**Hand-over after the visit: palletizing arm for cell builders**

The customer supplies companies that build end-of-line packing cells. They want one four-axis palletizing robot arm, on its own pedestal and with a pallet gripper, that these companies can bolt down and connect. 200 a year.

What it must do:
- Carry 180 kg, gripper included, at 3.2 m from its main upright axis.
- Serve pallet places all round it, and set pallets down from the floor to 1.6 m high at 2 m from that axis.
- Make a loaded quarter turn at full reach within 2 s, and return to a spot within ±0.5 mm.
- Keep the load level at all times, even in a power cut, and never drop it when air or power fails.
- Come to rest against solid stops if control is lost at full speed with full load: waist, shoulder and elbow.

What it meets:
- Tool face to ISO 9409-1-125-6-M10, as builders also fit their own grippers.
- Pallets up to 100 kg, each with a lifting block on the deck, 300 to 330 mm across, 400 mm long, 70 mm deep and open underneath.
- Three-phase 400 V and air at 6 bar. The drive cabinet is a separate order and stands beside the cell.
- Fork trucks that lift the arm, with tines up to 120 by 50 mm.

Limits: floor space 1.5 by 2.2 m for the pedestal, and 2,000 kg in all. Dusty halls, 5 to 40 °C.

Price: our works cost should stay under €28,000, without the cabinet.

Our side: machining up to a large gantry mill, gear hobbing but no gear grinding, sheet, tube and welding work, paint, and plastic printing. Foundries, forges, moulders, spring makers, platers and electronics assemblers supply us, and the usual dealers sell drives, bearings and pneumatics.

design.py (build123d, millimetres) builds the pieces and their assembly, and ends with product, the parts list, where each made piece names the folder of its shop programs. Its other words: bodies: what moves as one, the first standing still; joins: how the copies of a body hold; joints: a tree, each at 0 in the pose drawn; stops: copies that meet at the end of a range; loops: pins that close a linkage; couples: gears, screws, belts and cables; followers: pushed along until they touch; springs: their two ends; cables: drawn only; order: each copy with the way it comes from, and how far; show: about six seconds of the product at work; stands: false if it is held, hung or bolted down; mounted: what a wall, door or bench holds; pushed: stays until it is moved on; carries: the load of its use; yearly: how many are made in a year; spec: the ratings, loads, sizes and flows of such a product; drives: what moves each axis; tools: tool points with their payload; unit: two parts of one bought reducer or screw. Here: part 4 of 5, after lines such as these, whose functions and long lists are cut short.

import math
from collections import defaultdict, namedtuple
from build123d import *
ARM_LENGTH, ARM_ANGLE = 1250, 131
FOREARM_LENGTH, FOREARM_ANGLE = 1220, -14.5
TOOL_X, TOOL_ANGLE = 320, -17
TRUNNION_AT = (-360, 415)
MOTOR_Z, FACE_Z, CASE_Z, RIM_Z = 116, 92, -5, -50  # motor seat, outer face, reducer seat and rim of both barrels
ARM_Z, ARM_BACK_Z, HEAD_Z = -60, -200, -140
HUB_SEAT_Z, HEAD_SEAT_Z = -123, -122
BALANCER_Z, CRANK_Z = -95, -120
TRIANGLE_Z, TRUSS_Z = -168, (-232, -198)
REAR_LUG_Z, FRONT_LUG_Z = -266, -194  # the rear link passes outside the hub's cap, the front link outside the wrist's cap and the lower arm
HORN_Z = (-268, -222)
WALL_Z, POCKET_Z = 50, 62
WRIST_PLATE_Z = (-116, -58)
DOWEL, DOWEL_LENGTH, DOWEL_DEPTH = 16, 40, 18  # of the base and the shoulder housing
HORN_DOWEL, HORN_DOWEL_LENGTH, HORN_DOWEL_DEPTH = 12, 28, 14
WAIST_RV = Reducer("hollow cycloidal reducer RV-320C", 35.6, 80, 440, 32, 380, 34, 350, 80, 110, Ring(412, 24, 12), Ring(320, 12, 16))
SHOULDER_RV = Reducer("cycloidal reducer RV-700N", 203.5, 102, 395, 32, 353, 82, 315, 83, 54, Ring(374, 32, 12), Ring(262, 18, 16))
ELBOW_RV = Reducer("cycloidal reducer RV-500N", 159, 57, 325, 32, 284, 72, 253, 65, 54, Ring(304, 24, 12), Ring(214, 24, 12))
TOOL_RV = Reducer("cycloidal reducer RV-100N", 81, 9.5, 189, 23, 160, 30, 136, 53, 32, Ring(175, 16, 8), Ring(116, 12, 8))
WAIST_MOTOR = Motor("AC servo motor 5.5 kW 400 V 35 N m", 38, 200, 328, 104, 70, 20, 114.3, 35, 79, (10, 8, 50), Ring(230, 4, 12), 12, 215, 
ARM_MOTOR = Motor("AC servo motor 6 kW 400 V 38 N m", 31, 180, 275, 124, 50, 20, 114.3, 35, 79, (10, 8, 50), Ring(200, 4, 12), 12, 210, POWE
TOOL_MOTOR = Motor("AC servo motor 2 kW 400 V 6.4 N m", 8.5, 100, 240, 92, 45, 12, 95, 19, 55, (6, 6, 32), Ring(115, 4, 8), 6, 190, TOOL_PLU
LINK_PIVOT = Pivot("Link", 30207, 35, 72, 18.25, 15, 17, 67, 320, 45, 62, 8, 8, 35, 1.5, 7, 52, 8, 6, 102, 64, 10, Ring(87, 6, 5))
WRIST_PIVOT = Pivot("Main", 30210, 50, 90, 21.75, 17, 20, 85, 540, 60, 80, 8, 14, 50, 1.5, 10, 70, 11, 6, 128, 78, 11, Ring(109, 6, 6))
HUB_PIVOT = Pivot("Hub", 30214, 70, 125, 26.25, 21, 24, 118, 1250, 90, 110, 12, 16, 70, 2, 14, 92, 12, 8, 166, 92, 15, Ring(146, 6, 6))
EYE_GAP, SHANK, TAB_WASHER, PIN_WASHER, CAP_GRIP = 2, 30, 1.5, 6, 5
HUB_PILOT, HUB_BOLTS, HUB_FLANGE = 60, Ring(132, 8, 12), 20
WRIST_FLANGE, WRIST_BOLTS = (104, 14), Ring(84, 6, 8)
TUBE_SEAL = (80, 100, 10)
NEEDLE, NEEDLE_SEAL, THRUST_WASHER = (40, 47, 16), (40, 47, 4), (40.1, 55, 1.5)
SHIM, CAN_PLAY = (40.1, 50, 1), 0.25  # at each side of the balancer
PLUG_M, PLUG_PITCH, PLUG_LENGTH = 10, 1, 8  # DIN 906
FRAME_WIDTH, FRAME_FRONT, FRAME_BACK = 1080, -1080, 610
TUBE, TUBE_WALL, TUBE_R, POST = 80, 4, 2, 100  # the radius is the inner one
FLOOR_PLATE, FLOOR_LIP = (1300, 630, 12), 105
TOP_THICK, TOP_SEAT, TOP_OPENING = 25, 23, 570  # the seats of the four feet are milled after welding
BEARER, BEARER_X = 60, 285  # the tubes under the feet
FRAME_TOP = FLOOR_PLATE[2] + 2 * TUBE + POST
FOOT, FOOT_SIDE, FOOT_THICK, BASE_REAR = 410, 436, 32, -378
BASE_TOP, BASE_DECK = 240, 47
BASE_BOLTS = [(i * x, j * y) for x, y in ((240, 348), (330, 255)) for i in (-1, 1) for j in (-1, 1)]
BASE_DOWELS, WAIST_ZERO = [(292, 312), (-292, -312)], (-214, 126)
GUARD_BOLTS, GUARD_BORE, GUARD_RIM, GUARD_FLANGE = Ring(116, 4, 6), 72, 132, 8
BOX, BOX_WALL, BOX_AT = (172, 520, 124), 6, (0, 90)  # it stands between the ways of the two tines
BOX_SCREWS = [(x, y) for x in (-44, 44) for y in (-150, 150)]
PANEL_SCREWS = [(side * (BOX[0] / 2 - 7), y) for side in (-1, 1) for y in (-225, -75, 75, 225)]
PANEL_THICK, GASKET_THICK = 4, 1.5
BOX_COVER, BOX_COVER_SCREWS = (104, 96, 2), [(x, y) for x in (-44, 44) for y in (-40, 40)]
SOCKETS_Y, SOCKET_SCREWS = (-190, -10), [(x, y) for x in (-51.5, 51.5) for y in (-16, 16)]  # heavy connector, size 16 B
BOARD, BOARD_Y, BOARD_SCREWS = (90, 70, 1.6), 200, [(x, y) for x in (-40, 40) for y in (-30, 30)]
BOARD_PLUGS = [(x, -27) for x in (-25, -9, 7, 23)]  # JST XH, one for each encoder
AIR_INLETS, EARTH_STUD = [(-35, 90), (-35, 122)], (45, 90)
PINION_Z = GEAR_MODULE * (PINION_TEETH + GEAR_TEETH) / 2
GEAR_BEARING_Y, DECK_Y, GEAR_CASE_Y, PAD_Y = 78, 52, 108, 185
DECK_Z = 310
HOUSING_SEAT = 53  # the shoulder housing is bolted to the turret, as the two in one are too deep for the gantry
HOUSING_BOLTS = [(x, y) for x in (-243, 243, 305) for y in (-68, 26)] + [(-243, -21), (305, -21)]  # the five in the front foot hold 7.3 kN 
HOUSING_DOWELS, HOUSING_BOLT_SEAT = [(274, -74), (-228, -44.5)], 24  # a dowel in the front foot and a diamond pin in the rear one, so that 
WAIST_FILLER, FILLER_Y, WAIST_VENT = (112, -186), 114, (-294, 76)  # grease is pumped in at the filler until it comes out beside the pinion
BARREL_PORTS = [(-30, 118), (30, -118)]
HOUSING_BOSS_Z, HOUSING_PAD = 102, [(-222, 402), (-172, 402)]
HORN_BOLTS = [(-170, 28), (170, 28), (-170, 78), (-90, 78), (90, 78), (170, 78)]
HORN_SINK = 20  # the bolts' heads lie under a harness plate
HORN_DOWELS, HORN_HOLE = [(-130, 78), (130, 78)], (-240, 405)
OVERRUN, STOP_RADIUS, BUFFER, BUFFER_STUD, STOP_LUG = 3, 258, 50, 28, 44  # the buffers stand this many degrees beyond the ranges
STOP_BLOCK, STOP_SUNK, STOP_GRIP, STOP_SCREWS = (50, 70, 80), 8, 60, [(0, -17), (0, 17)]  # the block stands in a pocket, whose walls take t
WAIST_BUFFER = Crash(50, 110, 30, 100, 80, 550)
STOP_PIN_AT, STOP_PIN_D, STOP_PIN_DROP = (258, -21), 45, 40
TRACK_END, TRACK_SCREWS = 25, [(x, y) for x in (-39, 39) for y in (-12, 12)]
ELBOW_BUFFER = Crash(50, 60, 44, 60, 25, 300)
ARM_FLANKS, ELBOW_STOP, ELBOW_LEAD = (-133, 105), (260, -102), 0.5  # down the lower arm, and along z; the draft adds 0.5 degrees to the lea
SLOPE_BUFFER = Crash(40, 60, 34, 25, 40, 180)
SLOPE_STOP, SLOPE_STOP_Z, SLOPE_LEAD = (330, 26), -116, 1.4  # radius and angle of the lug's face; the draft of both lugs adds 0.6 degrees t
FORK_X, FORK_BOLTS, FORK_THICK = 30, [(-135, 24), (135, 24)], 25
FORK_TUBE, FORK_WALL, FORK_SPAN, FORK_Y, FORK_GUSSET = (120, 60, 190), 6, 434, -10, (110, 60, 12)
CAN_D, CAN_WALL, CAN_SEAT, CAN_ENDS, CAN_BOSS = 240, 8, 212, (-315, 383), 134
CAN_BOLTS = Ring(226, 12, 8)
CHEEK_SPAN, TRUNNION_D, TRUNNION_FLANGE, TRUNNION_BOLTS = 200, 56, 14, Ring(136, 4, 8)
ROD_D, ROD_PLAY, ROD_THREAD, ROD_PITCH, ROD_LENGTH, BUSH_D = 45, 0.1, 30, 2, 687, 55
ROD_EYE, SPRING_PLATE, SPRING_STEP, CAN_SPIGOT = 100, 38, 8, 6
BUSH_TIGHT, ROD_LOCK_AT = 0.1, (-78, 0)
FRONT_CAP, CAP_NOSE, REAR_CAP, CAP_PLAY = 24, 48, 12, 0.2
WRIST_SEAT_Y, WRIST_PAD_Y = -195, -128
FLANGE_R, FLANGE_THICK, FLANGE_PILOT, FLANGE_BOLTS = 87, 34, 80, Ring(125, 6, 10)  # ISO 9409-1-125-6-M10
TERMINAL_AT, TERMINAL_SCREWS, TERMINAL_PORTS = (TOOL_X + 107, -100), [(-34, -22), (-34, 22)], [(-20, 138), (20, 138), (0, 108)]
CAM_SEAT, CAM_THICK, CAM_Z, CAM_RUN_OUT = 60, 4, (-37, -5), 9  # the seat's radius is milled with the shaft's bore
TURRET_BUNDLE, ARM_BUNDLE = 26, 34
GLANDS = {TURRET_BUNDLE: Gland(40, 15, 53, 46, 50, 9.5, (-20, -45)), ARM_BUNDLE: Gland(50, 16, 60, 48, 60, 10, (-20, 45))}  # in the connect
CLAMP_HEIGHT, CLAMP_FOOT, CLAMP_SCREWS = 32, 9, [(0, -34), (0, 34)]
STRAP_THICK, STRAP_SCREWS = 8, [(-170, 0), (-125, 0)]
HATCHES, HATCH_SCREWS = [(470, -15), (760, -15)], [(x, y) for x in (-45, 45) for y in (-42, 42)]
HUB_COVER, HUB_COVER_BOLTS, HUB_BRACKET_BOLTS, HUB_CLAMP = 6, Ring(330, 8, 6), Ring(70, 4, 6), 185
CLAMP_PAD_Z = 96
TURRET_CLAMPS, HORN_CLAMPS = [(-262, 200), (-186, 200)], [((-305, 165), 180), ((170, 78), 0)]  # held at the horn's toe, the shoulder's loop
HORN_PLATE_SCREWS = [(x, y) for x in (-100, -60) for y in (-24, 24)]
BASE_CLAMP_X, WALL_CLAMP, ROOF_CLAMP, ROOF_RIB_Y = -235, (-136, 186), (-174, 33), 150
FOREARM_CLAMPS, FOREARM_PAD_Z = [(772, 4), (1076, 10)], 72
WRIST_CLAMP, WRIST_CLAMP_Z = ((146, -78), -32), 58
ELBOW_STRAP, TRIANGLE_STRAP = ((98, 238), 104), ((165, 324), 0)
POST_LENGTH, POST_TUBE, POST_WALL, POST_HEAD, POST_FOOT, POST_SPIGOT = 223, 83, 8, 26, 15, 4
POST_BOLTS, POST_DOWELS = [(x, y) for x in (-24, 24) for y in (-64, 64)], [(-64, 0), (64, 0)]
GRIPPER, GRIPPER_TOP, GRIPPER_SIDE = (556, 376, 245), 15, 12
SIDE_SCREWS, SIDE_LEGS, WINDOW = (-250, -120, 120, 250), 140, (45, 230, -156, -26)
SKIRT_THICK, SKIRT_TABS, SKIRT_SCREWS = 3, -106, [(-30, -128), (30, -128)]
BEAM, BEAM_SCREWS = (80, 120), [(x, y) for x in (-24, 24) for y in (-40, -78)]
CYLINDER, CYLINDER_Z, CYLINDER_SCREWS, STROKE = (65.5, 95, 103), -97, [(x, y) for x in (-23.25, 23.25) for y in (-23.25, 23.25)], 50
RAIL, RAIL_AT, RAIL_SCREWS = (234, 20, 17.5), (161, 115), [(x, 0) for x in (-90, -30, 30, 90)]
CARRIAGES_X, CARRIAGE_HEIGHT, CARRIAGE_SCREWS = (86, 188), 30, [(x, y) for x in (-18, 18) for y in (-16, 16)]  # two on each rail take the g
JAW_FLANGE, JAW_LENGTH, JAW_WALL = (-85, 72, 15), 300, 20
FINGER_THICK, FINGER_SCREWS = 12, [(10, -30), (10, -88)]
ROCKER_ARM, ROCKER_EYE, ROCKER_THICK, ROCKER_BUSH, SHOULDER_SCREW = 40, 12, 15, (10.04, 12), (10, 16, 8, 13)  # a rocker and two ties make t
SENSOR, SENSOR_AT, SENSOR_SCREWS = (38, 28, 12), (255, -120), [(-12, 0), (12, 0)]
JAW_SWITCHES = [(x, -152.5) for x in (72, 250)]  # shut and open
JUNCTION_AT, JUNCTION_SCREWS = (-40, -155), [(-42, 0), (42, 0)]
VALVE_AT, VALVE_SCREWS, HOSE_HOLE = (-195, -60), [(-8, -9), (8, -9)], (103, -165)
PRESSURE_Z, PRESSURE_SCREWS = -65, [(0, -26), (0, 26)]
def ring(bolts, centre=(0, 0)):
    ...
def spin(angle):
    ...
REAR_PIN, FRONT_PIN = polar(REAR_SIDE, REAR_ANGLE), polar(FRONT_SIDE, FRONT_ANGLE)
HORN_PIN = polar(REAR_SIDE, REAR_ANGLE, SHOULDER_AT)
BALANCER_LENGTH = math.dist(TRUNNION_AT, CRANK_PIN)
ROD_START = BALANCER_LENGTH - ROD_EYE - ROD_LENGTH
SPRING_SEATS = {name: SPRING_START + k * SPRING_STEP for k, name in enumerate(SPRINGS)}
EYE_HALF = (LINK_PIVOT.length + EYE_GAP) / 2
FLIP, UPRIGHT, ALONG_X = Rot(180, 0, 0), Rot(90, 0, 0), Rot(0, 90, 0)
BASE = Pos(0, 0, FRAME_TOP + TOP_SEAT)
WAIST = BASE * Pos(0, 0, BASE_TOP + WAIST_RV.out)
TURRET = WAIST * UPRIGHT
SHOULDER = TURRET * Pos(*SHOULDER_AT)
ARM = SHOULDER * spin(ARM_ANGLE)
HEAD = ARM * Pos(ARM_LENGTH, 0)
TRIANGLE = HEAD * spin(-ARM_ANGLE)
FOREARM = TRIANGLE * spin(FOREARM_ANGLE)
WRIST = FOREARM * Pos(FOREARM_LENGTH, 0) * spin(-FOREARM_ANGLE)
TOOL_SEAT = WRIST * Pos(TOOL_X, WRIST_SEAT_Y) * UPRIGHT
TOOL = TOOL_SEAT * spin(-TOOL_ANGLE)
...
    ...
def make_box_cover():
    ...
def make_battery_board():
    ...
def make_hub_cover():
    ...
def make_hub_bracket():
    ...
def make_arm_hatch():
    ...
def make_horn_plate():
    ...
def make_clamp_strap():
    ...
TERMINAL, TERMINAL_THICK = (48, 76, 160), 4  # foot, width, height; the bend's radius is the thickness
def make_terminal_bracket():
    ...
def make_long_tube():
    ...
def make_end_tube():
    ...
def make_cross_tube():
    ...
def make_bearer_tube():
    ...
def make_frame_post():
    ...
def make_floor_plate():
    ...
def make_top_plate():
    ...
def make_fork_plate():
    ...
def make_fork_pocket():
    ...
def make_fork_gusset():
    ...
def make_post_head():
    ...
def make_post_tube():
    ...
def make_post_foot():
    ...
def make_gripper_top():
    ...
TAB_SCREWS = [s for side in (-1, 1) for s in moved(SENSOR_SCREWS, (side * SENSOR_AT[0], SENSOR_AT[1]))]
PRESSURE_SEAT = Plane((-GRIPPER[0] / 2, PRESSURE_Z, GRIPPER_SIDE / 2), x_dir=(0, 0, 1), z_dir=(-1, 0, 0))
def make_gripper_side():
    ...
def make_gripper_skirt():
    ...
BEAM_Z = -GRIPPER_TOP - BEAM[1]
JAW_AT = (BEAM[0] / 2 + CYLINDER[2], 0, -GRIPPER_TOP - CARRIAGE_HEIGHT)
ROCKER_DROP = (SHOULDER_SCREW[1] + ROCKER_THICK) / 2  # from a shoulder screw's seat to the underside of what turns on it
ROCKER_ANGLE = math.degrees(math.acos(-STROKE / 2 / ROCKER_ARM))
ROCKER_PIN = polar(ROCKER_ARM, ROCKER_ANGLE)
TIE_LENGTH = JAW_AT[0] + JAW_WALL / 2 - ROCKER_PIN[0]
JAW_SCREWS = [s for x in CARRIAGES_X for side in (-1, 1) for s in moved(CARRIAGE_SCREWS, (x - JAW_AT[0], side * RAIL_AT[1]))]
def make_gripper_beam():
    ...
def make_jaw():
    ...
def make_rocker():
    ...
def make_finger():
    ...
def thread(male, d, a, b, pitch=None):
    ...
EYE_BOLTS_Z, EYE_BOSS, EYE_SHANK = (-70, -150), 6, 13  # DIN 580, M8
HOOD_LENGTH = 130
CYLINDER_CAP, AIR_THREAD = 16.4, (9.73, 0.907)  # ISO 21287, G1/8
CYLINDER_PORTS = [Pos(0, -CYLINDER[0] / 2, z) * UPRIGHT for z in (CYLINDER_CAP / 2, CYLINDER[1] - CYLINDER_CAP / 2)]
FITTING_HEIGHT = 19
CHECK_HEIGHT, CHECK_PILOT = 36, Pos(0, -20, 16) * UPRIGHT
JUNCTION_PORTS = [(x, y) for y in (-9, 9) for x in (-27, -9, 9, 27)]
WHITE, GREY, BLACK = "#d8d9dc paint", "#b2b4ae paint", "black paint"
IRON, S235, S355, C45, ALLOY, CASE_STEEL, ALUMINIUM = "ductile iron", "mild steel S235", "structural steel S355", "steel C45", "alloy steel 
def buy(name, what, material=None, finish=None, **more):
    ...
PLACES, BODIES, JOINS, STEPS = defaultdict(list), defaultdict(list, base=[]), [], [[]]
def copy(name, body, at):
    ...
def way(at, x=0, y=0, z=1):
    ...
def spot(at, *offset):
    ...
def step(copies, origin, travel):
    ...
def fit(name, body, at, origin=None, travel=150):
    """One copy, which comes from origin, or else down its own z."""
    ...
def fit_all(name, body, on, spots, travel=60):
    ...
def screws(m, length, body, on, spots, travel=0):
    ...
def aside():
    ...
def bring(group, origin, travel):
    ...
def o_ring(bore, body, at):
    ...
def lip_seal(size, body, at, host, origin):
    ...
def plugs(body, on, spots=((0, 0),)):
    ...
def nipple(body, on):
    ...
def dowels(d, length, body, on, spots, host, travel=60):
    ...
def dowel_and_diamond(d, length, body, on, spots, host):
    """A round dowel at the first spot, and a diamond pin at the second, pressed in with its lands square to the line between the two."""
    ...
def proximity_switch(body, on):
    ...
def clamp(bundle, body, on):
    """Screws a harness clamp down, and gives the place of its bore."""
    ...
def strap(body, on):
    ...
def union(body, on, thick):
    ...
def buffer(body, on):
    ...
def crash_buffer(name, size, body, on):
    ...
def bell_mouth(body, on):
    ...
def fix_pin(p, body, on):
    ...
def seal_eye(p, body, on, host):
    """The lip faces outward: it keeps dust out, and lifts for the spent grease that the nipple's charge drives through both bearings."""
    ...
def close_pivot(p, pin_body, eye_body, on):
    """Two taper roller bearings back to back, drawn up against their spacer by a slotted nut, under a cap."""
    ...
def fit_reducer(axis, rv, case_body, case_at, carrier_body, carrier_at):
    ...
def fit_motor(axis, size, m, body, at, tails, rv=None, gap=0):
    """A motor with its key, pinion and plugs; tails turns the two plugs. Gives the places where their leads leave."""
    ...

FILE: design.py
def build_pedestal():
    up, x, ends = [0, 0, 1], (FRAME_WIDTH - TUBE) / 2, (FRAME_FRONT + TUBE / 2, FRAME_BACK - TUBE / 2)
    middle, crossings = sum(ends) / 2, (TUBE / 2 - FRAME_BACK, 0)
    floors = step([copy("Floor plate", "base", Pos(0, middle) * spin(turn) * Pos(0, FRAME_FRONT - middle - FLOOR_LIP + FLOOR_PLATE[1] / 2)) for turn in (0, 180)], up, 0)

    def frame(z):
        sides = step([copy("Long tube", "base", Pos(side * x, middle, z) * spin(-90 * side)) for side in (-1, 1)], up, 200)
        across = step([copy("End tube", "base", Pos(0, y, z) * spin(turn)) for y, turn in zip(ends, (180, 0))] + [copy("Cross tube", "base", Pos(0, y, z)) for y in crossings], up, 200)
        JOINS.extend([a, b, "weld"] for a in sides for b in across)
        return sides, across

    low = frame(FLOOR_PLATE[2] + TUBE / 2)
    rows = [(i, j, y) for i in (-1, 0, 1) for j, y in enumerate(ends + crossings)]
    posts = step([copy("Frame post", "base", Pos(i * x, y, FLOOR_PLATE[2] + TUBE + POST / 2) * ALONG_X) for i, _, y in rows], up, 200)
    high = frame(FRAME_TOP - TUBE / 2)
    bays = [(i, j) for i in (-1, 1) for j in (-1, 1)]
    bearers = step([copy("Bearer tube", "base", Pos(i * BEARER_X, j * ends[1] / 2, FRAME_TOP - TUBE / 2) * spin(90)) for i, j in bays], up, 200)
    JOINS.extend([bearer, high[1][k], "weld"] for bearer, (_, j) in zip(bearers, bays) for k in (1 if j > 0 else 2, 3))
    top = fit("Top plate", "base", Pos(0, 0, FRAME_TOP))
    JOINS.extend([post, sides[i > 0] if i else across[j], "weld"] for post, (i, j, _) in zip(posts, rows) for sides, across in (low, high))
    JOINS.extend([a, b, "weld"] for a in floors for b in low[0])
    JOINS.extend([top, b, "weld"] for b in high[0] + high[1][1:] + bearers)
    dowels(DOWEL, DOWEL_LENGTH, "base", BASE * Pos(0, 0, -DOWEL_DEPTH), BASE_DOWELS, top)


SLIDER = BASE * TRACK.location * Pos(-SLIDER_TRAVEL, 0) * UPRIGHT

def build_waist():
    down, under = [0, 0, -1], BASE * Pos(0, 0, BASE_TOP - BASE_DECK) * FLIP
    aside()
    turret = fit("Turret", "turret", WAIST)
    lip_seal(TUBE_SEAL, "turret", WAIST * Pos(0, 0, GEAR_CASE_Y - 3) * FLIP, turret, [0, 0, 1])
    dowel_and_diamond(DOWEL, DOWEL_LENGTH, "turret", WAIST * Pos(0, 0, HOUSING_SEAT - DOWEL_DEPTH), HOUSING_DOWELS, turret)
    dowel_and_diamond(HORN_DOWEL, HORN_DOWEL_LENGTH, "turret", TURRET * back(HORN_Z[1] + HORN_DOWEL_DEPTH).location, behind(HORN_DOWELS), turret)
    bell_mouth("turret", WAIST * Pos(0, 0, GEAR_CASE_Y))
    fit("Shoulder housing", "turret", TURRET, [0, 0, 1])
    screws(20, 60, "turret", WAIST * back(HOUSING_BOLT_SEAT).location, behind(HOUSING_BOLTS))
    WAIST_CLAMPS[TURRET_BUNDLE] = [("turret", clamp(TURRET_BUNDLE, "turret", TURRET * back(WALL_Z, WALL_CLAMP).location * spin(180)))]
    WAIST_CLAMPS[ARM_BUNDLE] = [("turret", clamp(ARM_BUNDLE, "turret", WAIST * Pos(*ROOF_CLAMP, ROOF_RIB_Y) * spin(180)))]
    JOINS.append([fit("Stop pin", "turret", WAIST * Pos(*STOP_PIN_AT), down), turret, "press"])
    fit_reducer("Waist", WAIST_RV, "turret", WAIST * FLIP, "base", WAIST * FLIP)
    aside()
    fit("Base", "base", BASE)
    fit("Stop slider", "stop slider", SLIDER, [0, 1, 0], 2 * TRACK_HALF)
    for name, end in zip(("near", "far"), TRACK_ENDS):
        face = BASE * end.location
        aside()
        fit("Track end", "base", face)
        crash_buffer("Waist buffer", WAIST_BUFFER, "base", face * FLIP)
        bring(f"{name} waist buffer", way(face), WAIST_BUFFER.length + 20)
        screws(12, 50, "base", face * Pos(0, 0, TRACK_END), TRACK_SCREWS)
    for bundle, at in BASE_CLAMPS.items():
        WAIST_CLAMPS[bundle].insert(0, ("base", clamp(bundle, "base", BASE * back(BASE_RIB_Z, at).location)))
    bring("base", down, 200)
    screws(16, 70, "base", under, ring(WAIST_RV.out_bolts))
    o_ring(TUBE_SEAL[0], "base", under * Pos(0, 0, -1.4))
    fit("Guard tube", "base", under * FLIP, down, 450)
    screws(6, 20, "base", under * Pos(0, 0, GUARD_FLANGE), ring(GUARD_BOLTS))
    bell_mouth("base", under * Pos(0, 0, GUARD_FLANGE))
    bring("waist", [0, 0, 1], 200)
    fit_all(buy("Washer M20", "ISO7089 M20"), "base", BASE * Pos(0, 0, FOOT_THICK), BASE_BOLTS)
    fit_all(buy("Bolt M20x55", "ISO4017 M20x55"), "base", BASE * Pos(0, 0, FOOT_THICK + 3), BASE_BOLTS)
    plugs("base", BASE * BASE_DRAIN.location)
    plugs("turret", WAIST * Pos(*WAIST_FILLER, FILLER_Y))
    plugs("turret", WAIST * TURRET_VENT.location)
    return fit_motor("Waist", "Waist", WAIST_MOTOR, "turret", WAIST * Pos(0, -PINION_Z, PAD_Y) * FLIP, (180, -90))


BOARD_AT = PANEL * Pos(0, BOARD_Y) * FLIP * Pos(0, 0, 10)


def build_connector_box():
    box, outside = BASE * BOX_PLANE.location, PANEL * Pos(0, 0, PANEL_THICK)
    aside()
    fit("Connector box", "base", box)
    for gland in GLANDS.values():
        m, at = gland.m, box * Pos(*gland.at)
        fit(buy(f"Gland M{m}", f"cable gland M{m} x 1.5, nylon, IP68", "PA6", "black plastic", threads=[thread(True, m, (0, 0, 0), (0, 0, -gland.length), 1.5)]), "base", at * FLIP, travel=30)
        fit(buy(f"Gland nut M{m}", f"gland locknut M{m} x 1.5", "PA6", "black plastic", threads=[thread(False, m, (0, 0, 0), (0, 0, gland.nut), 1.5)]), "base", at * Pos(0, 0, BOX_WALL))
    bring("connector box", way(box), 100)
    screws(8, 20, "base", box * Pos(0, 0, BOX_WALL), BOX_SCREWS)
    fit("Panel gasket", "base", box * Pos(0, 0, BOX[2]))
    aside()
    fit("Connector panel", "base", PANEL)
    posts = [thread(True, 3, (0, 0, 0), (0, 0, -PANEL_THICK)), thread(False, 3, (0, 0, 10), (0, 0, 3))]
    fit_all(buy("Standoff", "male-female hexagon standoff M3 x 10 + 4", "brass", "brass", threads=posts), "base", BOARD_AT * Pos(0, 0, -10), BOARD_SCREWS)
    fit("Battery board", "base", BOARD_AT)
    screws(3, 6, "base", BOARD_AT * Pos(0, 0, BOARD[2]), BOARD_SCREWS)
    kinds = [f"heavy-duty connector size 16 B with locking levers, coding pins, gasket and {inserts}" for inserts in ("power inserts 690 V 40 A", "signal inserts 250 V 10 A")]
    for name, what, y in zip(("Socket housing", "Signal socket housing"), kinds, SOCKETS_Y):
        fit(buy(name, what, "aluminium", "#9a9da2 paint", grams=260), "base", outside * Pos(0, y))
        screws(4, 10, "base", outside * Pos(0, y, 4), SOCKET_SCREWS)
    for inlet in AIR_INLETS:
        union("base", outside * Pos(*inlet), PANEL_THICK)
    fit(buy("Earth lug", "ring terminal M6, 16 mm2", "copper", "zinc steel"), "base", outside * Pos(*EARTH_STUD))
    screws(6, 16, "base", outside * Pos(0, 0, 2), [EARTH_STUD])
    fit("Earth lug", "base", PANEL * Pos(*EARTH_STUD) * FLIP, travel=20)
    fit(buy("Nut M6", "ISO4032 M6"), "base", PANEL * Pos(*EARTH_STUD, -2) * FLIP, travel=20)
    bring("panel", way(PANEL), 150)
    screws(5, 16, "base", outside, PANEL_SCREWS)
    for name, what, y in zip(("Plug hood", "Signal plug hood"), kinds, SOCKETS_Y):
        fit(buy(name, what, "aluminium", "#9a9da2 paint", grams=380), "base", outside * Pos(0, y), travel=60)
    fit("Box cover", "base", box * BOX_END.location, travel=20)
    screws(4, 10, "base", box * BOX_END.offset(BOX_COVER[2]).location, BOX_COVER_SCREWS)


CRANK_PIVOT = ARM * CRANK_EYE.location


def build_balancer():
    nose, rear, forward = BALANCER * Pos(0, 0, CAN_ENDS[1]), BALANCER * Pos(0, 0, CAN_ENDS[0]) * FLIP, way(BALANCER)
    backward, far = way(rear), way(TURRET, z=-1)
    aside()
    can = fit("Balancer can", "can", CAN)
    plugs("can", CAN * CAN_DRAIN.location)
    for side in (CAN, CAN * FLIP):
        mouth = side * Pos(0, 0, CAN_BOSS - 0.2)
        needles = fit(buy("Needle bearing", "drawn cup needle bearing HK4016, 40 x 47 x 16", "bearing steel 100Cr6", "bright steel", grams=40), "can", mouth * Pos(0, 0, -NEEDLE_SEAL[2] - NEEDLE[2] - 0.3))
        JOINS.append([needles, can, "press"])
        lip_seal(NEEDLE_SEAL, "can", mouth * Pos(0, 0, -NEEDLE_SEAL[2]), can, way(side))
    aside()
    cap = fit("Front cap", "can", nose)
    JOINS.append([fit("Guide bush", "can", nose * Pos(0, 0, BUSH_Z[0]), backward), cap, "press"])
    JOINS.append([fit(buy("Rod wiper", "rod wiper 45 x 55 x 7 in a steel case", "rubber NBR", "black rubber"), "can", nose * Pos(0, 0, CAP_NOSE - 9)), cap, "press"])
    JOINS.append([fit("Spring guide", "can", nose * Pos(0, 0, GUIDE_Z) * FLIP), cap, "press"])
    nipple("can", nose * ROD_NIPPLE.location)
    bring("front cap", forward, 100)
    screws(8, 35, "can", nose * Pos(0, 0, FRONT_CAP), ring(CAN_BOLTS))
    for name, seat in SPRING_SEATS.items():
        fit(f"{name} spring", "can", BALANCER * Pos(0, 0, seat), backward, 750)
    aside()
    fit("Balancer rod", "rod", BALANCER * Pos(0, 0, ROD_START))
    fit("Spring plate", "rod", BALANCER * Pos(0, 0, ROD_START), backward)
    fit(buy("Rod nut", "thin locking nut M30x2", C45, "zinc steel", threads=[thread(False, ROD_THREAD, (0, 0, 0), (0, 0, 16), ROD_PITCH)]), "rod", BALANCER * Pos(0, 0, ROD_START - SPRING_PLATE) * FLIP)
    bring("rod", backward, 950)
    fit("Rod eye", "rod", CAN * Pos(BALANCER_LENGTH, 0, CRANK_Z - BALANCER_Z), forward)
    fit(buy("Set screw", "ISO4026 M8x10"), "rod", CAN * Pos(BALANCER_LENGTH, 0) * Pos(*ROD_LOCK_AT, BALANCER_Z - CRANK_Z), travel=20)
    fix_pin(WRIST_PIVOT, "rod", CRANK_PIVOT)
    fit("Rear cap", "can", rear)
    screws(8, 25, "can", rear * Pos(0, 0, REAR_CAP), ring(CAN_BOLTS))
    fit(buy("Vent", "screened breather M10x1", "brass", "brass", threads=[thread(True, PLUG_M, (0, 0, 0), (0, 0, -8), PLUG_PITCH)]), "can", rear * Pos(0, 0, REAR_CAP))
    bring("balancer", far, 500)
    fit("Horn", "turret", TURRET, far)
    screws(16, 50, "turret", TURRET * back(HORN_Z[0] + HORN_SINK).location, behind(HORN_BOLTS))
    # The crank's bearings fix the balancer sideways. Once they are closed, the gap at each side of the can is measured, and each trunnion in turn is drawn
    # and given the shims, 0 to 2 mm in steps of 0.1, that leave it its play. The shims go in at once here, at their nominal thickness
    for cheek in (front(BALANCER_Z + CHEEK_SPAN, TRUNNION_AT), back(BALANCER_Z - CHEEK_SPAN, TRUNNION_AT)):
        washer = TURRET * cheek.offset(CAN_BOSS - CHEEK_SPAN + CAN_PLAY).location
        fit(buy("Thrust washer", "bronze thrust washer 40 x 55 x 1.5", "phosphor bronze", "phosphor bronze"), "turret", washer)
        fit(buy("Trunnion shim", "shim ring 40 x 50 x 1, steel, DIN 988", "steel DC01", "bright steel"), "turret", washer * Pos(0, 0, THRUST_WASHER[2]))
        fit("Trunnion", "turret", TURRET * cheek.location)
        screws(8, 20, "turret", TURRET * cheek.offset(TRUNNION_FLANGE - 7).location, TRUNNION_SCREWS)
        nipple("turret", TURRET * cheek.offset(TRUNNION_TOP).location)


def build_arms():
    seat, far = Pos(0, 0, CASE_Z) * FLIP, way(TURRET, z=-1)
    fit_reducer("Shoulder", SHOULDER_RV, "turret", SHOULDER * seat, "lower arm", ARM * seat)
    for stop in SHOULDER_STOPS:
        buffer("turret", TURRET * stop.location)
    build_balancer()
    aside()
    arm = fit("Lower arm", "lower arm", ARM)
    seal_eye(WRIST_PIVOT, "lower arm", CRANK_PIVOT, arm)
    fit("Stop block", "lower arm", ARM * Pos(STOP_RADIUS, 0, ARM_Z - STOP_SUNK))
    screws(12, 80, "lower arm", ARM * Pos(STOP_RADIUS, 0, ARM_Z - STOP_SUNK + STOP_GRIP), STOP_SCREWS)
    for on, spots in ARM_PORTS:
        plugs("lower arm", ARM * on.location, spots)
    bring("lower arm", far, 400)
    screws(16, 60, "lower arm", ARM * back(HUB_SEAT_Z).location, ring(SHOULDER_RV.out_bolts))
    close_pivot(WRIST_PIVOT, "rod", "lower arm", CRANK_PIVOT)
    aside()
    forearm = fit("Forearm", "forearm", FOREARM)
    fit_reducer("Elbow", ELBOW_RV, "forearm", FOREARM * seat, "lower arm", HEAD * seat)
    crash_buffer("Elbow buffer", ELBOW_BUFFER, "forearm", FOREARM * buffer_seat(ELBOW_LUG, ELBOW_STOP[1]).location)
    tip = FOREARM * WRIST_LUG.location
    shaft = fit("Wrist shaft", "forearm", tip, way(FOREARM), 220)
    PINS[tuple(spot(tip))] = shaft, tip
    JOINS.append([shaft, forearm, "press"])
    screws(WRIST_BOLTS.m, 25, "forearm", FOREARM * TIP_BOSS.offset(CAP_GRIP).location, ring(WRIST_BOLTS))
    fit("Slope cam", "forearm", FOREARM * Pos(FOREARM_LENGTH, 0), way(FOREARM, 1, 0, 0), 80)
    for hole in CAM_HOLES:
        screws(4, 12, "forearm", FOREARM * Pos(FOREARM_LENGTH, 0) * hole * Pos(0, 0, CAM_THICK), [(0, 0)])
    bring("forearm", way(TURRET), 300)
    screws(12, 50, "lower arm", HEAD * back(HEAD_SEAT_Z + 20).location, ring(ELBOW_RV.out_bolts))
    plugs("turret", SHOULDER * Pos(0, 0, HOUSING_BOSS_Z), BARREL_PORTS)
    plugs("forearm", FOREARM * Pos(0, 0, FACE_Z), BARREL_PORTS)
    screws(8, 12, "turret", TURRET * Pos(0, 0, FACE_Z - 2), HOUSING_PAD)
    shoulder = SHOULDER * spin(180) * Pos(0, 0, MOTOR_Z) * FLIP
    leads = fit_motor("Shoulder", "Arm", ARM_MOTOR, "turret", shoulder, (-90, -90), SHOULDER_RV, MOTOR_Z - CASE_Z)
    eye = buy("Eye bolt", "eye bolt DIN580 M8, 140 kg", "steel C15E", "zinc steel", threads=[thread(True, 8, (0, 0, 0), (0, 0, -EYE_SHANK))])
    fit_all(eye, "turret", shoulder * Pos(0, ARM_MOTOR.side / 2 + EYE_BOSS) * Rot(-90, 0, 0), [(0, -z) for z in EYE_BOLTS_Z])
    return leads, fit_motor("Elbow", "Arm", ARM_MOTOR, "forearm", FOREARM * spin(-90) * Pos(0, 0, MOTOR_Z) * FLIP, (-90, -90), ELBOW_RV, MOTOR_Z - CASE_Z)


TERMINAL_PLACE = WRIST * Pos(*TERMINAL_AT, WRIST_PLATE_Z[1])


def build_wrist():
    pivot = WRIST * WRIST_EYE.location
    aside()
    wrist = fit("Wrist", "wrist", WRIST)
    seal_eye(WRIST_PIVOT, "wrist", pivot, wrist)
    fix_pin(LINK_PIVOT, "wrist", WRIST * COLUMN_LUG.location)
    plugs("wrist", WRIST * WRIST_ROOF.location, ring(TOOL_MOTOR.bolts))
    fit_reducer("Tool", TOOL_RV, "wrist", TOOL_SEAT, "tool", TOOL)
    fit("Tool flange", "tool", TOOL * Pos(0, 0, TOOL_RV.out))
    screws(8, 35, "tool", FLANGE * Pos(0, 0, -12), ring(TOOL_RV.out_bolts))
    plugs("wrist", WRIST * WRIST_FILLER.location)
    plugs("tool", TOOL * Pos(0, 0, TOOL_RV.out) * FLANGE_DRAIN.location)
    proximity_switch("wrist", WRIST * LIMIT_SEAT)
    aside()
    fit("Terminal bracket", "wrist", TERMINAL_PLACE)
    for port in TERMINAL_PORTS:
        union("wrist", TERMINAL_PLACE * Plane.YZ.location * Pos(*port), TERMINAL_THICK)
    bring("terminal", way(WRIST), 300)
    screws(6, 16, "wrist", TERMINAL_PLACE * Pos(0, 0, TERMINAL_THICK), TERMINAL_SCREWS)
    leads = fit_motor("Tool", "Tool", TOOL_MOTOR, "wrist", WRIST * Pos(TOOL_X, WRIST_PAD_Y) * UPRIGHT * spin(90), (150, 150), TOOL_RV, WRIST_PAD_Y - WRIST_SEAT_Y)
    bring("wrist", way(pivot), 400)
    close_pivot(WRIST_PIVOT, "forearm", "wrist", pivot)
    return leads


def build_linkage():
    hub, low, high = TRIANGLE * HUB_EYE.location, TURRET * Pos(*HORN_PIN), TRIANGLE * Pos(*FRONT_PIN)
    PINS[tuple(spot(hub))] = fit("Hub shaft", "lower arm", HEAD * HUB_EYE.location), HEAD * HUB_EYE.location
    screws(12, 40, "lower arm", HEAD * back(HEAD_SEAT_Z - HUB_FLANGE).location, ring(HUB_BOLTS))
    fix_pin(LINK_PIVOT, "turret", low * back(REAR_LUG_Z).location)
    front_link, rear_link = high * spin(FOREARM_ANGLE) * Pos(0, 0, FRONT_LUG_Z + EYE_HALF), low * spin(ARM_ANGLE) * Pos(0, 0, REAR_LUG_Z - EYE_HALF)

    def hang(name, body, at, eyes, origin):
        aside()
        bar = fit(name, body, at)
        for eye in eyes:
            seal_eye(LINK_PIVOT, body, at * eye.location, bar)
        bring(body, origin, 120)

    aside()
    triangle = fit("Triangle", "triangle", TRIANGLE)
    seal_eye(HUB_PIVOT, "triangle", hub, triangle)
    crash_buffer("Slope buffer", SLOPE_BUFFER, "triangle", TRIANGLE * buffer_seat(SLOPE_LUG, SLOPE_STOP_Z).location)
    for lug in (REAR_LUG, FRONT_LUG):
        fix_pin(LINK_PIVOT, "triangle", TRIANGLE * lug.location)
    hang("Front link", "front link", front_link, FRONT_LINK[2], way(TRIANGLE))
    close_pivot(LINK_PIVOT, "triangle", "front link", front_link * FRONT_LINK[2][0].location)
    bring("triangle", way(hub), 200)
    close_pivot(HUB_PIVOT, "lower arm", "triangle", hub)
    close_pivot(LINK_PIVOT, "wrist", "front link", front_link * FRONT_LINK[2][1].location)
    hang("Rear link", "rear link", rear_link, REAR_LINK[2], way(hub))
    for eye, body in zip(REAR_LINK[2], ("turret", "triangle")):
        close_pivot(LINK_PIVOT, body, "rear link", rear_link * eye.location)


def build_fork_pockets():
    face, (wide, high, long) = TURRET * Pos(FORK_X, 0, DECK_Z), FORK_TUBE
    outside = face * Pos(0, 0, FORK_THICK)
    aside()
    fork = fit("Fork plate", "turret", face)
    for side in (-1, 1):
        pocket = fit("Fork pocket", "turret", outside * Plane((side * FORK_SPAN / 2, FORK_Y - high / 2, long / 2), x_dir=(0, 0, 1), z_dir=(0, 1, 0)).location, way(face))
        x = side * ((FORK_SPAN - wide) / 2 + 14) + FORK_GUSSET[2] / 2
        gusset = fit("Fork gusset", "turret", outside * Plane((x, FORK_Y, 0), x_dir=(0, 0, 1), z_dir=(-1, 0, 0)).location, [0, 0, 1])
        JOINS.extend([[pocket, fork, "weld"], [gusset, fork, "weld"], [gusset, pocket, "weld"]])
    bring("fork pockets", way(face), 200)
    fit_all(buy("Bolt M20x60", "ISO4017 M20x60"), "turret", outside, FORK_BOLTS, 70)


def build_clamps():
    """Covers, brackets and clamps of the harness. Gives each bundle's clamps in their order, as (body, place); the bundle runs along x."""
    cover = ARM * back(ARM_BACK_Z).location
    near = [("turret", clamp(TURRET_BUNDLE, "turret", TURRET * Pos(*at, CLAMP_PAD_Z))) for at in TURRET_CLAMPS]
    far = []
    for at, turn in HORN_CLAMPS:
        seat = TURRET * back(HORN_Z[0], at).location
        fit("Horn plate", "turret", seat * spin(turn), travel=20)
        screws(6, 20, "turret", seat * spin(turn) * Pos(0, 0, STRAP_THICK), HORN_PLATE_SCREWS)
        far.append(("turret", clamp(ARM_BUNDLE, "turret", seat * Pos(0, 0, STRAP_THICK))))
    fit("Hub cover", "lower arm", cover)
    screws(6, 16, "lower arm", cover * Pos(0, 0, HUB_COVER), ring(HUB_COVER_BOLTS))
    fit("Hub bracket", "lower arm", cover * Pos(0, 0, HUB_COVER))
    screws(6, 20, "lower arm", cover * Pos(0, 0, HUB_COVER + STRAP_THICK), ring(HUB_BRACKET_BOLTS))
    far.append(("lower arm", clamp(ARM_BUNDLE, "lower arm", cover * Pos(0, HUB_CLAMP, HUB_COVER + STRAP_THICK))))
    for at in HATCHES:
        hatch = ARM * back(ARM_BACK_Z, at).location
        fit("Arm hatch", "lower arm", hatch, travel=20)
        screws(6, 20, "lower arm", hatch * Pos(0, 0, STRAP_THICK), HATCH_SCREWS)
    far.append(("lower arm", clamp(ARM_BUNDLE, "lower arm", ARM * back(ARM_BACK_Z - STRAP_THICK, HATCHES[0]).location)))
    far.append(("triangle", strap("triangle", TRIANGLE * back(TRUSS_Z[0], TRIANGLE_STRAP[0]).location)))
    far.append(("forearm", strap("forearm", FOREARM * Pos(*ELBOW_STRAP[0], FACE_Z) * spin(ELBOW_STRAP[1])) * spin(180)))
    far += [("forearm", clamp(ARM_BUNDLE, "forearm", FOREARM * Pos(*at, FOREARM_PAD_Z))) for at in FOREARM_CLAMPS]
    far.append(("wrist", clamp(ARM_BUNDLE, "wrist", WRIST * Pos(*WRIST_CLAMP[0], WRIST_CLAMP_Z) * spin(WRIST_CLAMP[1]))))
    return near, far


def pivot_bushes(body, at, spots, host):
    name = buy("Pivot bush", "wrapped composite bush 10 x 12 x 15", "mild steel strip with sintered bronze and PTFE lining", "tin-plated steel", grams=3.9)
    JOINS.extend([bush, host, "press"] for bush in fit_all(name, body, at, spots, 20))


def shoulder_screw(body, seat):
    *_, m, stub = SHOULDER_SCREW
    name = buy("Shoulder screw", "shoulder screw 10 x 16, M8, ISO 7379, 12.9", "alloy steel 12.9", "blackened steel", grams=24, threads=[thread(True, m, (0, 0, -2.8), (0, 0, -stub))])
    fit(name, body, seat * FLIP, travel=40)


ROCKER = HAND * Pos(0, 0, BEAM_Z - ROCKER_DROP)
HALVES = {"front": spin(0), "rear": spin(180)}
TIES = {end: ROCKER * turn * Pos(*ROCKER_PIN, -ROCKER_DROP) for end, turn in HALVES.items()}


def build_rocker():
    aside()
    pivot_bushes("rocker", ROCKER, [(0, 0)], fit("Rocker", "rocker", ROCKER * spin(ROCKER_ANGLE)))
    bring("rocker", [0, 0, -1], 100)
    shoulder_screw("tool", HAND * Pos(0, 0, BEAM_Z))
    for end, at in TIES.items():
        aside()
        pivot_bushes(f"{end} tie", at, [(0, 0), (TIE_LENGTH, 0)], fit("Jaw tie", f"{end} tie", at))
        bring(f"{end} tie", [0, 0, -1], 100)
        for body, x in (("rocker", 0), (f"{end} jaw", TIE_LENGTH)):
            shoulder_screw(body, at * Pos(x, 0, ROCKER_DROP))

def build_gripper():
    down = [0, 0, -1]
    dowels(10, 24, "tool", FLANGE * Pos(0, 0, -11), [FLANGE_DOWEL], "Tool flange-1")
    aside()
    head, tube = fit("Post head", "tool", FLANGE), fit("Post tube", "tool", FLANGE * Pos(0, 0, POST_HEAD))
    JOINS.extend([[head, tube, "weld"], [fit("Post foot", "tool", HAND, down), tube, "weld"]])
    dowels(10, 24, "tool", HAND * Pos(0, 0, 12) * FLIP, POST_DOWELS, "Post foot-1")
    bring("post", down, 100)
    screws(10, 30, "tool", FLANGE * Pos(0, 0, POST_HEAD - 11), ring(FLANGE_BOLTS), POST_LENGTH + 30)
    cylinder, guide = "compact air cylinder 50 x 50, inside thread M10", "profile rail and carriage 20, standard, 234 long, 17.8 kN"
    buy("Cylinder body", cylinder, "aluminium", "aluminium", grams=695, threads=[thread(False, AIR_THREAD[0], spot(port), spot(port, 0, 0, -7.5), AIR_THREAD[1]) for port in CYLINDER_PORTS])
    buy("Cylinder rod", cylinder, "stainless steel", "stainless steel", grams=133, threads=[thread(False, 10, (0, 0, CYLINDER[2]), (0, 0, CYLINDER[2] - 16))])
    stub = [thread(True, AIR_THREAD[0], (0, 0, 0), (0, 0, -6), AIR_THREAD[1])]
    buy("Hose fitting", "push-in fitting with flow control and a pilot branch, G1/8 for 6 mm hose", "brass", "nickel", threads=stub)
    buy("Check valve", "pilot-operated check valve with flow control, G1/8 for 6 mm hose", "brass", "nickel", threads=stub)
    buy("Rail", guide, "bearing steel", "ground steel", grams=517)
    buy("Carriage", guide, "bearing steel", "ground steel", grams=300, threads=[thread(False, 5, (*s, CARRIAGE_HEIGHT), (*s, CARRIAGE_HEIGHT - 7)) for s in CARRIAGE_SCREWS])
    halves = [(HAND * turn, f"{end} jaw") for end, turn in HALVES.items()]
    aside()
    fit("Gripper top", "tool", HAND * Pos(0, 0, -GRIPPER_TOP))
    for at in JAW_SWITCHES:
        proximity_switch("tool", HAND * back(-GRIPPER_TOP, at).location)
    for half, body in halves:
        for side in (-1, 1):
            rail = half * Pos(RAIL_AT[0], side * RAIL_AT[1], -GRIPPER_TOP) * FLIP
            fit("Rail", "tool", rail)
            screws(5, 20, "tool", rail * Pos(0, 0, 9), RAIL_SCREWS)
            for x in CARRIAGES_X:
                fit("Carriage", body, rail * Pos(x - RAIL_AT[0], 0), way(half, 1, 0, 0), 260)
        jaw = half * Pos(*JAW_AT)
        aside()
        fit("Jaw", body, jaw)
        for side in (-1, 1):
            fit("Finger", body, jaw * Pos(0, side * JAW_LENGTH / 2 + FINGER_THICK * (side > 0)) * UPRIGHT, way(half, 0, side, 0))
            screws(10, 35, body, jaw * Pos(0, side * (JAW_LENGTH / 2 + FINGER_THICK)) * Rot(-90 * side, 0, 0), [(x, -side * z) for x, z in FINGER_SCREWS])
        bring(body, down, 200)
        screws(5, 20, body, jaw * back(-JAW_FLANGE[2]).location, JAW_SCREWS)
    aside()
    fit("Gripper beam", "tool", HAND)
    for half, body in halves:
        at = half * CYLINDER_AT
        step([copy("Cylinder body", "tool", at), copy("Cylinder rod", body, at)], way(at), 50)
        screws(6, 110, "tool", at * Pos(0, 0, CYLINDER[1]), CYLINDER_SCREWS)
        step([copy(name, "tool", at * port) for name, port in zip(("Hose fitting", "Check valve"), CYLINDER_PORTS)], way(at, 0, -1, 0), 20)
    bring("cylinders", down, 400)
    for half, body in halves:
        screws(10, 35, body, half * Pos(JAW_AT[0] + JAW_WALL, 0, CYLINDER_Z) * ALONG_X, [(0, 0)])
    for side, tabs in zip(SIDES, ([], TAB_SCREWS)):
        fit("Gripper side", "tool", side)
        screws(6, 25, "tool", side * Pos(0, 0, GRIPPER_SIDE), [(x, -GRIPPER_TOP / 2) for x in SIDE_SCREWS])
        screws(12, 35, "tool", side * Pos(0, 0, GRIPPER_SIDE), BEAM_SCREWS)
        fit("Gripper skirt", "tool", side * Pos(0, 0, GRIPPER_SIDE))
        screws(4, 10, "tool", side * Pos(0, 0, GRIPPER_SIDE + SKIRT_THICK), SKIRT_SCREWS + tabs)
    build_rocker()
    for at in SENSORS:
        fit(buy("Pallet sensor", "photoelectric sensor 24 V, 300 mm", "PBT", "black plastic", grams=25), "tool", at)
        screws(4, 25, "tool", at * Pos(0, 0, SENSOR[2]), SENSOR_SCREWS)
    fit(buy("Pressure switch", "air pressure sensor 24 V, 0 to 10 bar, set to 5", "PBT", "#8d8d88 plastic", grams=45), "tool", PRESSURE)
    screws(4, 10, "tool", PRESSURE * Pos(0, 0, 3), PRESSURE_SCREWS)
    fit(buy("Valve", "pneumatic solenoid valve 5/2, G1/8, 24 V DC, two coils, with silencers and twin push-in fittings", "aluminium", BLACK, grams=200), "tool", VALVE)
    screws(3, 25, "tool", VALVE * Pos(0, 0, 18), VALVE_SCREWS)
    fit(buy("Junction box", "sensor and valve terminal box 24 V 2 A, eight M8 sockets with their plugs", "PBT", "black plastic", grams=110), "tool", JUNCTION)
    screws(3, 25, "tool", JUNCTION * Pos(0, 0, 18), JUNCTION_SCREWS)
    bring("gripper", down, 100)
    screws(12, 150, "tool", HAND * back(BEAM_Z).location, POST_BOLTS)


VALVE, JUNCTION = HAND * Pos(*VALVE_AT), HAND * Pos(*JUNCTION_AT)
CYLINDER_AT = Pos(BEAM[0] / 2, 0, CYLINDER_Z) * ALONG_X
SIDES = [HAND * turn * Pos(0, -GRIPPER[1] / 2) * UPRIGHT for turn in HALVES.values()]
SENSORS = [SIDES[0] * Pos(side * SENSOR_AT[0], SENSOR_AT[1], GRIPPER_SIDE + SKIRT_THICK) for side in (-1, 1)]
PRESSURE = SIDES[0] * PRESSURE_SEAT.location
PINS, WAIST_CLAMPS = {}, {}

build_pedestal()
WAIST_LEADS = build_waist()
build_connector_box()
SHOULDER_LEADS, ELBOW_LEADS = build_arms()
TOOL_LEADS = build_wrist()
build_linkage()
build_fork_pockets()
NEAR_CLAMPS, FAR_CLAMPS = build_clamps()
build_gripper()


# ---- Harness. A stop is (body, point, direction); where the direction is left open, the cable runs from the stop before to the one after.
CABLES = []
WRAP, POWER, SIGNAL, AIR, SPARE_AIR = "#c9cacb plastic", "#e0703a plastic", "black rubber", "blue plastic", "#2aa198 plastic"


def via(body, frame, *points):
    return [(body, Vector(spot(frame, *p[:3])), way(frame, *p[3]) if p[3:] else None) for p in points]


def held(body, on, reach=25):
    return via(body, on, (-reach, 0, 0, X), (reach, 0, 0, X))


def into(body, tail):
    return via(body, tail, (0, 0, 0, -X))


def cable(d, finish, *runs):
    stops = [stop for run in runs for stop in run]
    chords = [(b[1] - a[1]).normalized() for a, b in zip(stops, stops[1:])]
    ways = [Vector(given) if given else before + after for (_, _, given), before, after in zip(stops, chords[:1] + chords, chords + chords[-1:])]
    CABLES.append({"d": d, "finish": finish, "through": [[body, list(at), [round(v, 3) for v in heading.normalized()]] for (body, at, _), heading in zip(stops, ways)]})


X, Y, Z = Vector(1, 0, 0), Vector(0, 1, 0), Vector(0, 0, 1)
BOX_FLOOR = BASE * BOX_PLANE.location
TURRET_TAP, ARM_TAP = (via("base", BOX_FLOOR, (*gland.at, gland.length, -Z), (*gland.at, -gland.high, -Z)) for gland in GLANDS.values())
TURRET_END, WRIST_END = via(*NEAR_CLAMPS[-1], (25, 0, 0, X)), via(*FAR_CLAMPS[-1], (25, 0, 0, X))
TERMINAL_FACE = TERMINAL_PLACE * Plane.YZ.location


def lay_base():
    hood, floor = PANEL_THICK + HOOD_LENGTH, -FRAME_TOP - TOP_SEAT
    (power_y, signal_y), inlet = SOCKETS_Y, AIR_INLETS[0]
    cable(24, SIGNAL, via("base", PANEL, (0, power_y, hood, Z)), via("base", BASE, (-765, -200, 45), (-828, -200, -50), (-781, -200, -174), (-680, -190, -258), (-585, -90, floor + 12), (-570, 40, floor + 12, Y)))
    cable(14, SIGNAL, via("base", PANEL, (0, signal_y, hood, Z)), via("base", BASE, (-735, -10, 50), (-775, -10, -60), (-735, -20, -210), (-660, 0, floor + 12), (-610, 60, floor + 7)))
    cable(8, SIGNAL, via("base", PANEL, (*inlet, PANEL_THICK + 24, Z)), via("base", BASE, (-610, 85, 10), (-660, 60, -150), (-680, 60, floor + 30), (-690, 110, floor + 4, Y)))
    cable(7, SIGNAL, via("base", PANEL * Pos(*EARTH_STUD), (0, 7, PANEL_THICK + 5, Y)), via("base", BASE, (-540, 160, 120), (-580, 180, 0), (-640, 150, -200), (-700, 170, floor + 4, (-1, 1, 0))))
    for k, tap in ((-1, TURRET_TAP), (1, ARM_TAP)):
        for x in (7 * k, 21 * k):
            cable(12, POWER, via("base", PANEL, (x, power_y, -12, -Z), (x, power_y + 70, 7 * k - 62, Y)), tap[:1])
        cable(8, SIGNAL, via("base", PANEL, (9 * k - 26, signal_y, -12, -Z)), tap[:1])
    for at, finish in zip(AIR_INLETS, (AIR, SPARE_AIR)):
        cable(8, finish, via("base", PANEL, (*at, PANEL_THICK - 22, -Z)), ARM_TAP[:1])
    cable(6, "green-yellow plastic", via("base", PANEL, (34, power_y, -12, -Z), (62, power_y + 80, -45, Y), (62, signal_y + 10, -35, Y)), via("base", PANEL * Pos(*EARTH_STUD), (0, -7, -4, Y)))
    for k, (x, y) in enumerate(BOARD_PLUGS):
        cable(3, SIGNAL, via("base", BOARD_AT, (x + 1.25, y, 8, Z)), via("base", BASE, (-440, 200, 120 + 4 * k), (-440, 40, 120 + 4 * k)), via("base", PANEL, (26 + 4 * k, signal_y, -12, Z)))


def up_the_waist(bundle, y):
    """From the clamp in the base, through the guard tube at y from its axis, to the clamp on the turret."""
    below, above = WAIST_CLAMPS[bundle]
    low, high, bend, beside = BASE_RIB_Z - CLAMP_HEIGHT, above[1].position.Z - WAIST.position.Z, 3 * ARM_BUNDLE, BASE_CLAMPS[bundle][1] - y
    shift = above[1].position.Y - y
    rising = via("base", BASE, (-bend, y + beside / 2, low + 2, (bend, -0.7 * beside, 8)), (0, y, low + bend, Z))
    return held(*below) + rising + via("turret", WAIST, (5, y, high - bend + 8, Z), (12 - bend, y + shift / 3, high, (-bend, shift, 0))) + held(*above)


def lay_turret():
    cable(TURRET_BUNDLE, WRAP, TURRET_TAP, up_the_waist(TURRET_BUNDLE, -(ARM_BUNDLE + 1) / 2), via("turret", TURRET, (-215, 195, 18, -X), (-358, 210, -30, -X), (-441, 205, 49, Z), (-358, 200, 128, X)),
          *(held(*c) for c in NEAR_CLAMPS))

    def behind_motor(y):
        return TURRET_END + via("turret", TURRET, (-100, (200 + y) / 2 + 6, 112), (-35, y, 100, X), (50, y, 100, X))

    cable(12, POWER, behind_motor(240), via("turret", TURRET, (125, 195, 110), (178, 185, 175), (198, 255, 210, Y)), into("turret", WAIST_LEADS[0]))
    cable(12, POWER, behind_motor(226), via("turret", TURRET, (125, 178, 125), (190, 152, 230), (252, 205, 305)), into("turret", SHOULDER_LEADS[0]))
    cable(7, SIGNAL, behind_motor(261), via("turret", TURRET, (165, 330, 102), (170, 470, 102), (128, 540, 114)), into("turret", WAIST_LEADS[1]))
    cable(7, SIGNAL, behind_motor(252), via("turret", TURRET, (150, 240, 130), (290, 240, 290), (339, 300, 405)), into("turret", SHOULDER_LEADS[1]))


def lay_arms():
    horn, foot, hub, arm, triangle, elbow, *forearm, wrist = FAR_CLAMPS
    cable(ARM_BUNDLE, WRAP, ARM_TAP, up_the_waist(ARM_BUNDLE, (TURRET_BUNDLE + 1) / 2), via("turret", TURRET, (-340, 168, -80), (-442, 165, -196, -Z)),
          held(*horn), held(*foot), via("turret", SHOULDER, (-80, -280, -297), (120, -120, -270), (185, 20, -251)), held(*hub), held(*arm),
          via("lower arm", HEAD, (-530, -60, -240, X), (-330, -25, -240), (-60, 0, -310)), via("triangle", TRIANGLE, (-30, 130, -306, Y), (20, 270, -271)), held(*triangle),
          via("triangle", TRIANGLE, (305, 352, -278), (385, 455, -170), (345, 482, 45), (262, 432, 172), (180, 332, 160)), held(*elbow),
          via("forearm", FOREARM, (165, 90, 125), (330, -15, 112), (540, -25, 106)), *(held(*c) for c in forearm), via("forearm", FOREARM, (FOREARM_LENGTH, 2, 118)), held(*wrist))
    branch = via(*elbow, (30, 0, 22, X))
    cable(12, POWER, branch, via("forearm", FOREARM, (215, 50, 190), (250, -90, 250), (205, -178, 310)), into("forearm", ELBOW_LEADS[0]))
    cable(7, SIGNAL, branch, via("forearm", FOREARM, (235, 50, 200), (265, -110, 280), (200, -215, 370), (110, -150, 405)), into("forearm", ELBOW_LEADS[1]))
    cable(8, POWER, WRIST_END, via("wrist", WRIST, (205, -112, 105), (232, -70, 128)), into("wrist", TOOL_LEADS[0]))
    cable(7, SIGNAL, WRIST_END, via("wrist", WRIST, (205, -90, 85), (236, -30, 85)), into("wrist", TOOL_LEADS[1]))
    cable(4, SIGNAL, WRIST_END, via("wrist", WRIST, (200, -92, 70), (200, -30, 15), (150, -14, -20), (112, -62, -28)), via("wrist", WRIST * LIMIT_SEAT, (0, SENSOR[1] / 2, SENSOR[2] / 2, -Y)))
    for port, d, finish in zip(TERMINAL_PORTS, (8, 8, 6), (SPARE_AIR, AIR, SIGNAL)):
        cable(d, finish, WRIST_END, via("wrist", WRIST, (300, -112 + port[0] / 2, 78)), via("wrist", TERMINAL_FACE, (*port, -22, Z)))


def lay_gripper():
    ends = via("tool", VALVE, (-20, 140, 30), (-100, 40, 40), (-70, -85, 15), (0, -29.5, 9, Y)), via("tool", HAND, (110, -60, 26), (120, -135, 14)) + via("tool", JUNCTION, (62, 0, 9, -X))
    for port, d, out, quarters, end in zip(TERMINAL_PORTS[1:], (8, 6), (12, 0), (5, 7), ends):
        loop = [stop for k in range(quarters) for stop in via("tool", HAND * spin(90 * k), (0, 92 + out, (30, 7, 5, 5, 16, 16, 16)[k], -X))]  # a loose turn round the post, for the tool's range
        cable(d, SIGNAL, via("wrist", TERMINAL_FACE, (*port, 24, Z)), via("wrist", WRIST, (483 + out, -125, 15), (430 + out, -215, -125)), via("tool", HAND, (62, 112 + out, 120)), loop, end)
    left, right, shut, opened, pressure, *coils, _ = (via("tool", JUNCTION, (*at, 30, -Z)) for at in JUNCTION_PORTS)
    (x, y), tail = HOSE_HOLE, (0, SENSOR[1] / 2, SENSOR[2] / 2, Y)
    cable(4, SIGNAL, via("tool", VALVE, (-76, 0, 9, -X), (-92, -25, 9, -Y), (-50, -55, 9, X), (85, -75, 42)), coils[0])
    cable(4, SIGNAL, via("tool", VALVE, (76, 0, 9, X)), via("tool", HAND, (-90, -78, 14), (-58, -120, 48)), coils[1])
    cable(4, SIGNAL, via("tool", PRESSURE, (10, 30, 18, Y)), via("tool", HAND, (-280, -185, 14), (-130, -160, 20, X), (-85, -148, 46)), pressure)
    cable(4, AIR, via("tool", PRESSURE, (-10, 30, 18, Y)), via("tool", HAND, (-278, -165, 16), (-215, -135, 20)), via("tool", VALVE, (0, -29.5, 9, Y)))
    for turn, over in zip(HALVES.values(), ([(-130, -5, 45), (-60, -95, 56), (70, -120, 50)], [(-165, 90, 35)])):
        half = HAND * turn
        fitting, check = (half * CYLINDER_AT * port for port in CYLINDER_PORTS)
        for k, (port, high) in enumerate(((fitting, FITTING_HEIGHT), (check, CHECK_HEIGHT))):
            cable(6, SIGNAL, via("tool", VALVE, (19 * k - 9.5, 29.5, 9, Y)), via("tool", HAND * Pos(0, 0, 8 * k), *over), via("tool", half * Pos(x - 4 + 8 * k, y + 4), (0, 0, 5, -Z), (0, 0, -64, -Z)),
                  via("tool", port, (0, 0, high + 28, -Z), (0, 0, high, -Z)))
        cable(4, AIR, via("tool", fitting, (0, 0, FITTING_HEIGHT, Z), (0, 18, FITTING_HEIGHT + 16, Y)), via("tool", check * CHECK_PILOT, (0, 0, 0, -Z)))
    for sensor, side, over, port in zip(SENSORS, (-8, 8), (-105, 10), (left, right)):
        cable(4, SIGNAL, via("tool", sensor, tail, (side, -SENSOR_AT[1] - 6, 6, Y), (side, 14 - SENSOR_AT[1], -16, -Z)), via("tool", HAND, (over, JUNCTION_AT[1] - 22, 50)), port)
    for at, side, port in zip(JAW_SWITCHES, (-4, 4), (shut, opened)):
        cable(4, SIGNAL, via("tool", HAND * back(-GRIPPER_TOP, at).location, tail), via("tool", HAND, (at[0] - 4 * side, -183, -30), (x + 4 * side, -180, -36), (x + side, y - 5, -GRIPPER_TOP, Z), (x + side, y - 5, 5, Z), (30, y, 52 + side, -X)), port)


lay_base()
lay_turret()
lay_arms()
lay_gripper()


def placed(name, piece):
    return [at * piece for at in PLACES[name]]


if __name__ == "__main__":
    assembly = Compound(children=[
        *placed("Floor plate", make_floor_plate()),  # Floor plate
        *placed("Long tube", make_long_tube()),  # Long tube
        *placed("End tube", make_end_tube()),  # End tube
        *placed("Cross tube", make_cross_tube()),  # Cross tube
        *placed("Bearer tube", make_bearer_tube()),  # Bearer tube
        *placed("Frame post", make_frame_post()),  # Frame post
        *placed("Top plate", make_top_plate()),  # Top plate
        *placed("Turret", make_turret()),  # Turret
        *placed("Shoulder housing", make_shoulder_housing()),  # Shoulder housing
        *placed("Centre gear", make_centre_gear()),  # Centre gear
        *placed("Base", make_base()),  # Base
        *placed("Stop pin", make_stop_pin()),  # Stop pin
        *placed("Stop slider", make_stop_slider()),  # Stop slider
        *placed("Track end", make_track_end()),  # Track end
        *placed("Bell mouth", make_bell_mouth()),  # Bell mouth
        *placed("Guard tube", make_guard_tube()),  # Guard tube
        *placed("Waist pinion", make_waist_pinion()),  # Waist pinion
        *placed("Link washer", make_link_washer()),  # Link washer
        *placed("Connector box", make_connector_box()),  # Connector box
        *placed("Box cover", make_box_cover()),  # Box cover
        *placed("Panel gasket", make_panel_gasket()),  # Panel gasket
        *placed("Connector panel", make_connector_panel()),  # Connector panel
        *placed("Battery board", make_battery_board()),  # Battery board
        *placed("Balancer can", make_balancer_can()),  # Balancer can
        *placed("Front cap", make_front_cap()),  # Front cap
        *placed("Guide bush", make_guide_bush()),  # Guide bush
        *placed("Spring guide", make_spring_guide()),  # Spring guide
        *placed("Outer spring", make_outer_spring()),  # Outer spring
        *placed("Middle spring", make_middle_spring()),  # Middle spring
        *placed("Inner spring", make_inner_spring()),  # Inner spring
        *placed("Balancer rod", make_balancer_rod()),  # Balancer rod
        *placed("Spring plate", make_spring_plate()),  # Spring plate
        *placed("Rod eye", make_rod_eye()),  # Rod eye
        *placed("Main pin", make_main_pin()),  # Main pin
        *placed("Main washer", make_main_washer()),  # Main washer
        *placed("Rear cap", make_rear_cap()),  # Rear cap
        *placed("Horn", make_horn()),  # Horn
        *placed("Trunnion", make_trunnion()),  # Trunnion
        *placed("Lower arm", make_lower_arm()),  # Lower arm
        *placed("Stop block", make_stop_block()),  # Stop block
        *placed("Main sleeve", make_main_sleeve()),  # Main sleeve
        *placed("Main spacer", make_main_spacer()),  # Main spacer
        *placed("Main cap", make_main_cap()),  # Main cap
        *placed("Forearm", make_forearm()),  # Forearm
        *placed("Wrist shaft", make_wrist_shaft()),  # Wrist shaft
        *placed("Slope cam", make_slope_cam()),  # Slope cam
        *placed("Wrist", make_wrist()),  # Wrist
        *placed("Link pin", make_link_pin()),  # Link pin
        *placed("Tool flange", make_tool_flange()),  # Tool flange
        *placed("Terminal bracket", make_terminal_bracket()),  # Terminal bracket
        *placed("Hub shaft", make_hub_shaft()),  # Hub shaft
        *placed("Triangle", make_triangle()),  # Triangle
        *placed("Front link", make_front_link()),  # Front link
        *placed("Link sleeve", make_link_sleeve()),  # Link sleeve
        *placed("Link spacer", make_link_spacer()),  # Link spacer
        *placed("Link cap", make_link_cap()),  # Link cap
        *placed("Hub sleeve", make_hub_sleeve()),  # Hub sleeve
        *placed("Hub spacer", make_hub_spacer()),  # Hub spacer
        *placed("Hub cap", make_hub_cap()),  # Hub cap
        *placed("Rear link", make_rear_link()),  # Rear link
        *placed("Fork plate", make_fork_plate()),  # Fork plate
        *placed("Fork pocket", make_fork_pocket()),  # Fork pocket
        *placed("Fork gusset", make_fork_gusset()),  # Fork gusset
        *placed("Horn plate", make_horn_plate()),  # Horn plate
        *placed("Hub cover", make_hub_cover()),  # Hub cover
        *placed("Hub bracket", make_hub_bracket()),  # Hub bracket
        *placed("Arm hatch", make_arm_hatch()),  # Arm hatch
        *placed("Clamp strap", make_clamp_strap()),  # Clamp strap
        *placed("Post head", make_post_head()),  # Post head
        *placed("Post tube", make_post_tube()),  # Post tube
        *placed("Post foot", make_post_foot()),  # Post foot
        *placed("Gripper top", make_gripper_top()),  # Gripper top
        *placed("Gripper beam", make_gripper_beam()),  # Gripper beam
        *placed("Jaw", make_jaw()),  # Jaw
        *placed("Finger", make_finger()),  # Finger
        *placed("Gripper side", make_gripper_side()),  # Gripper side
        *placed("Gripper skirt", make_gripper_skirt()),  # Gripper skirt
        *placed("Rocker", make_rocker()),  # Rocker
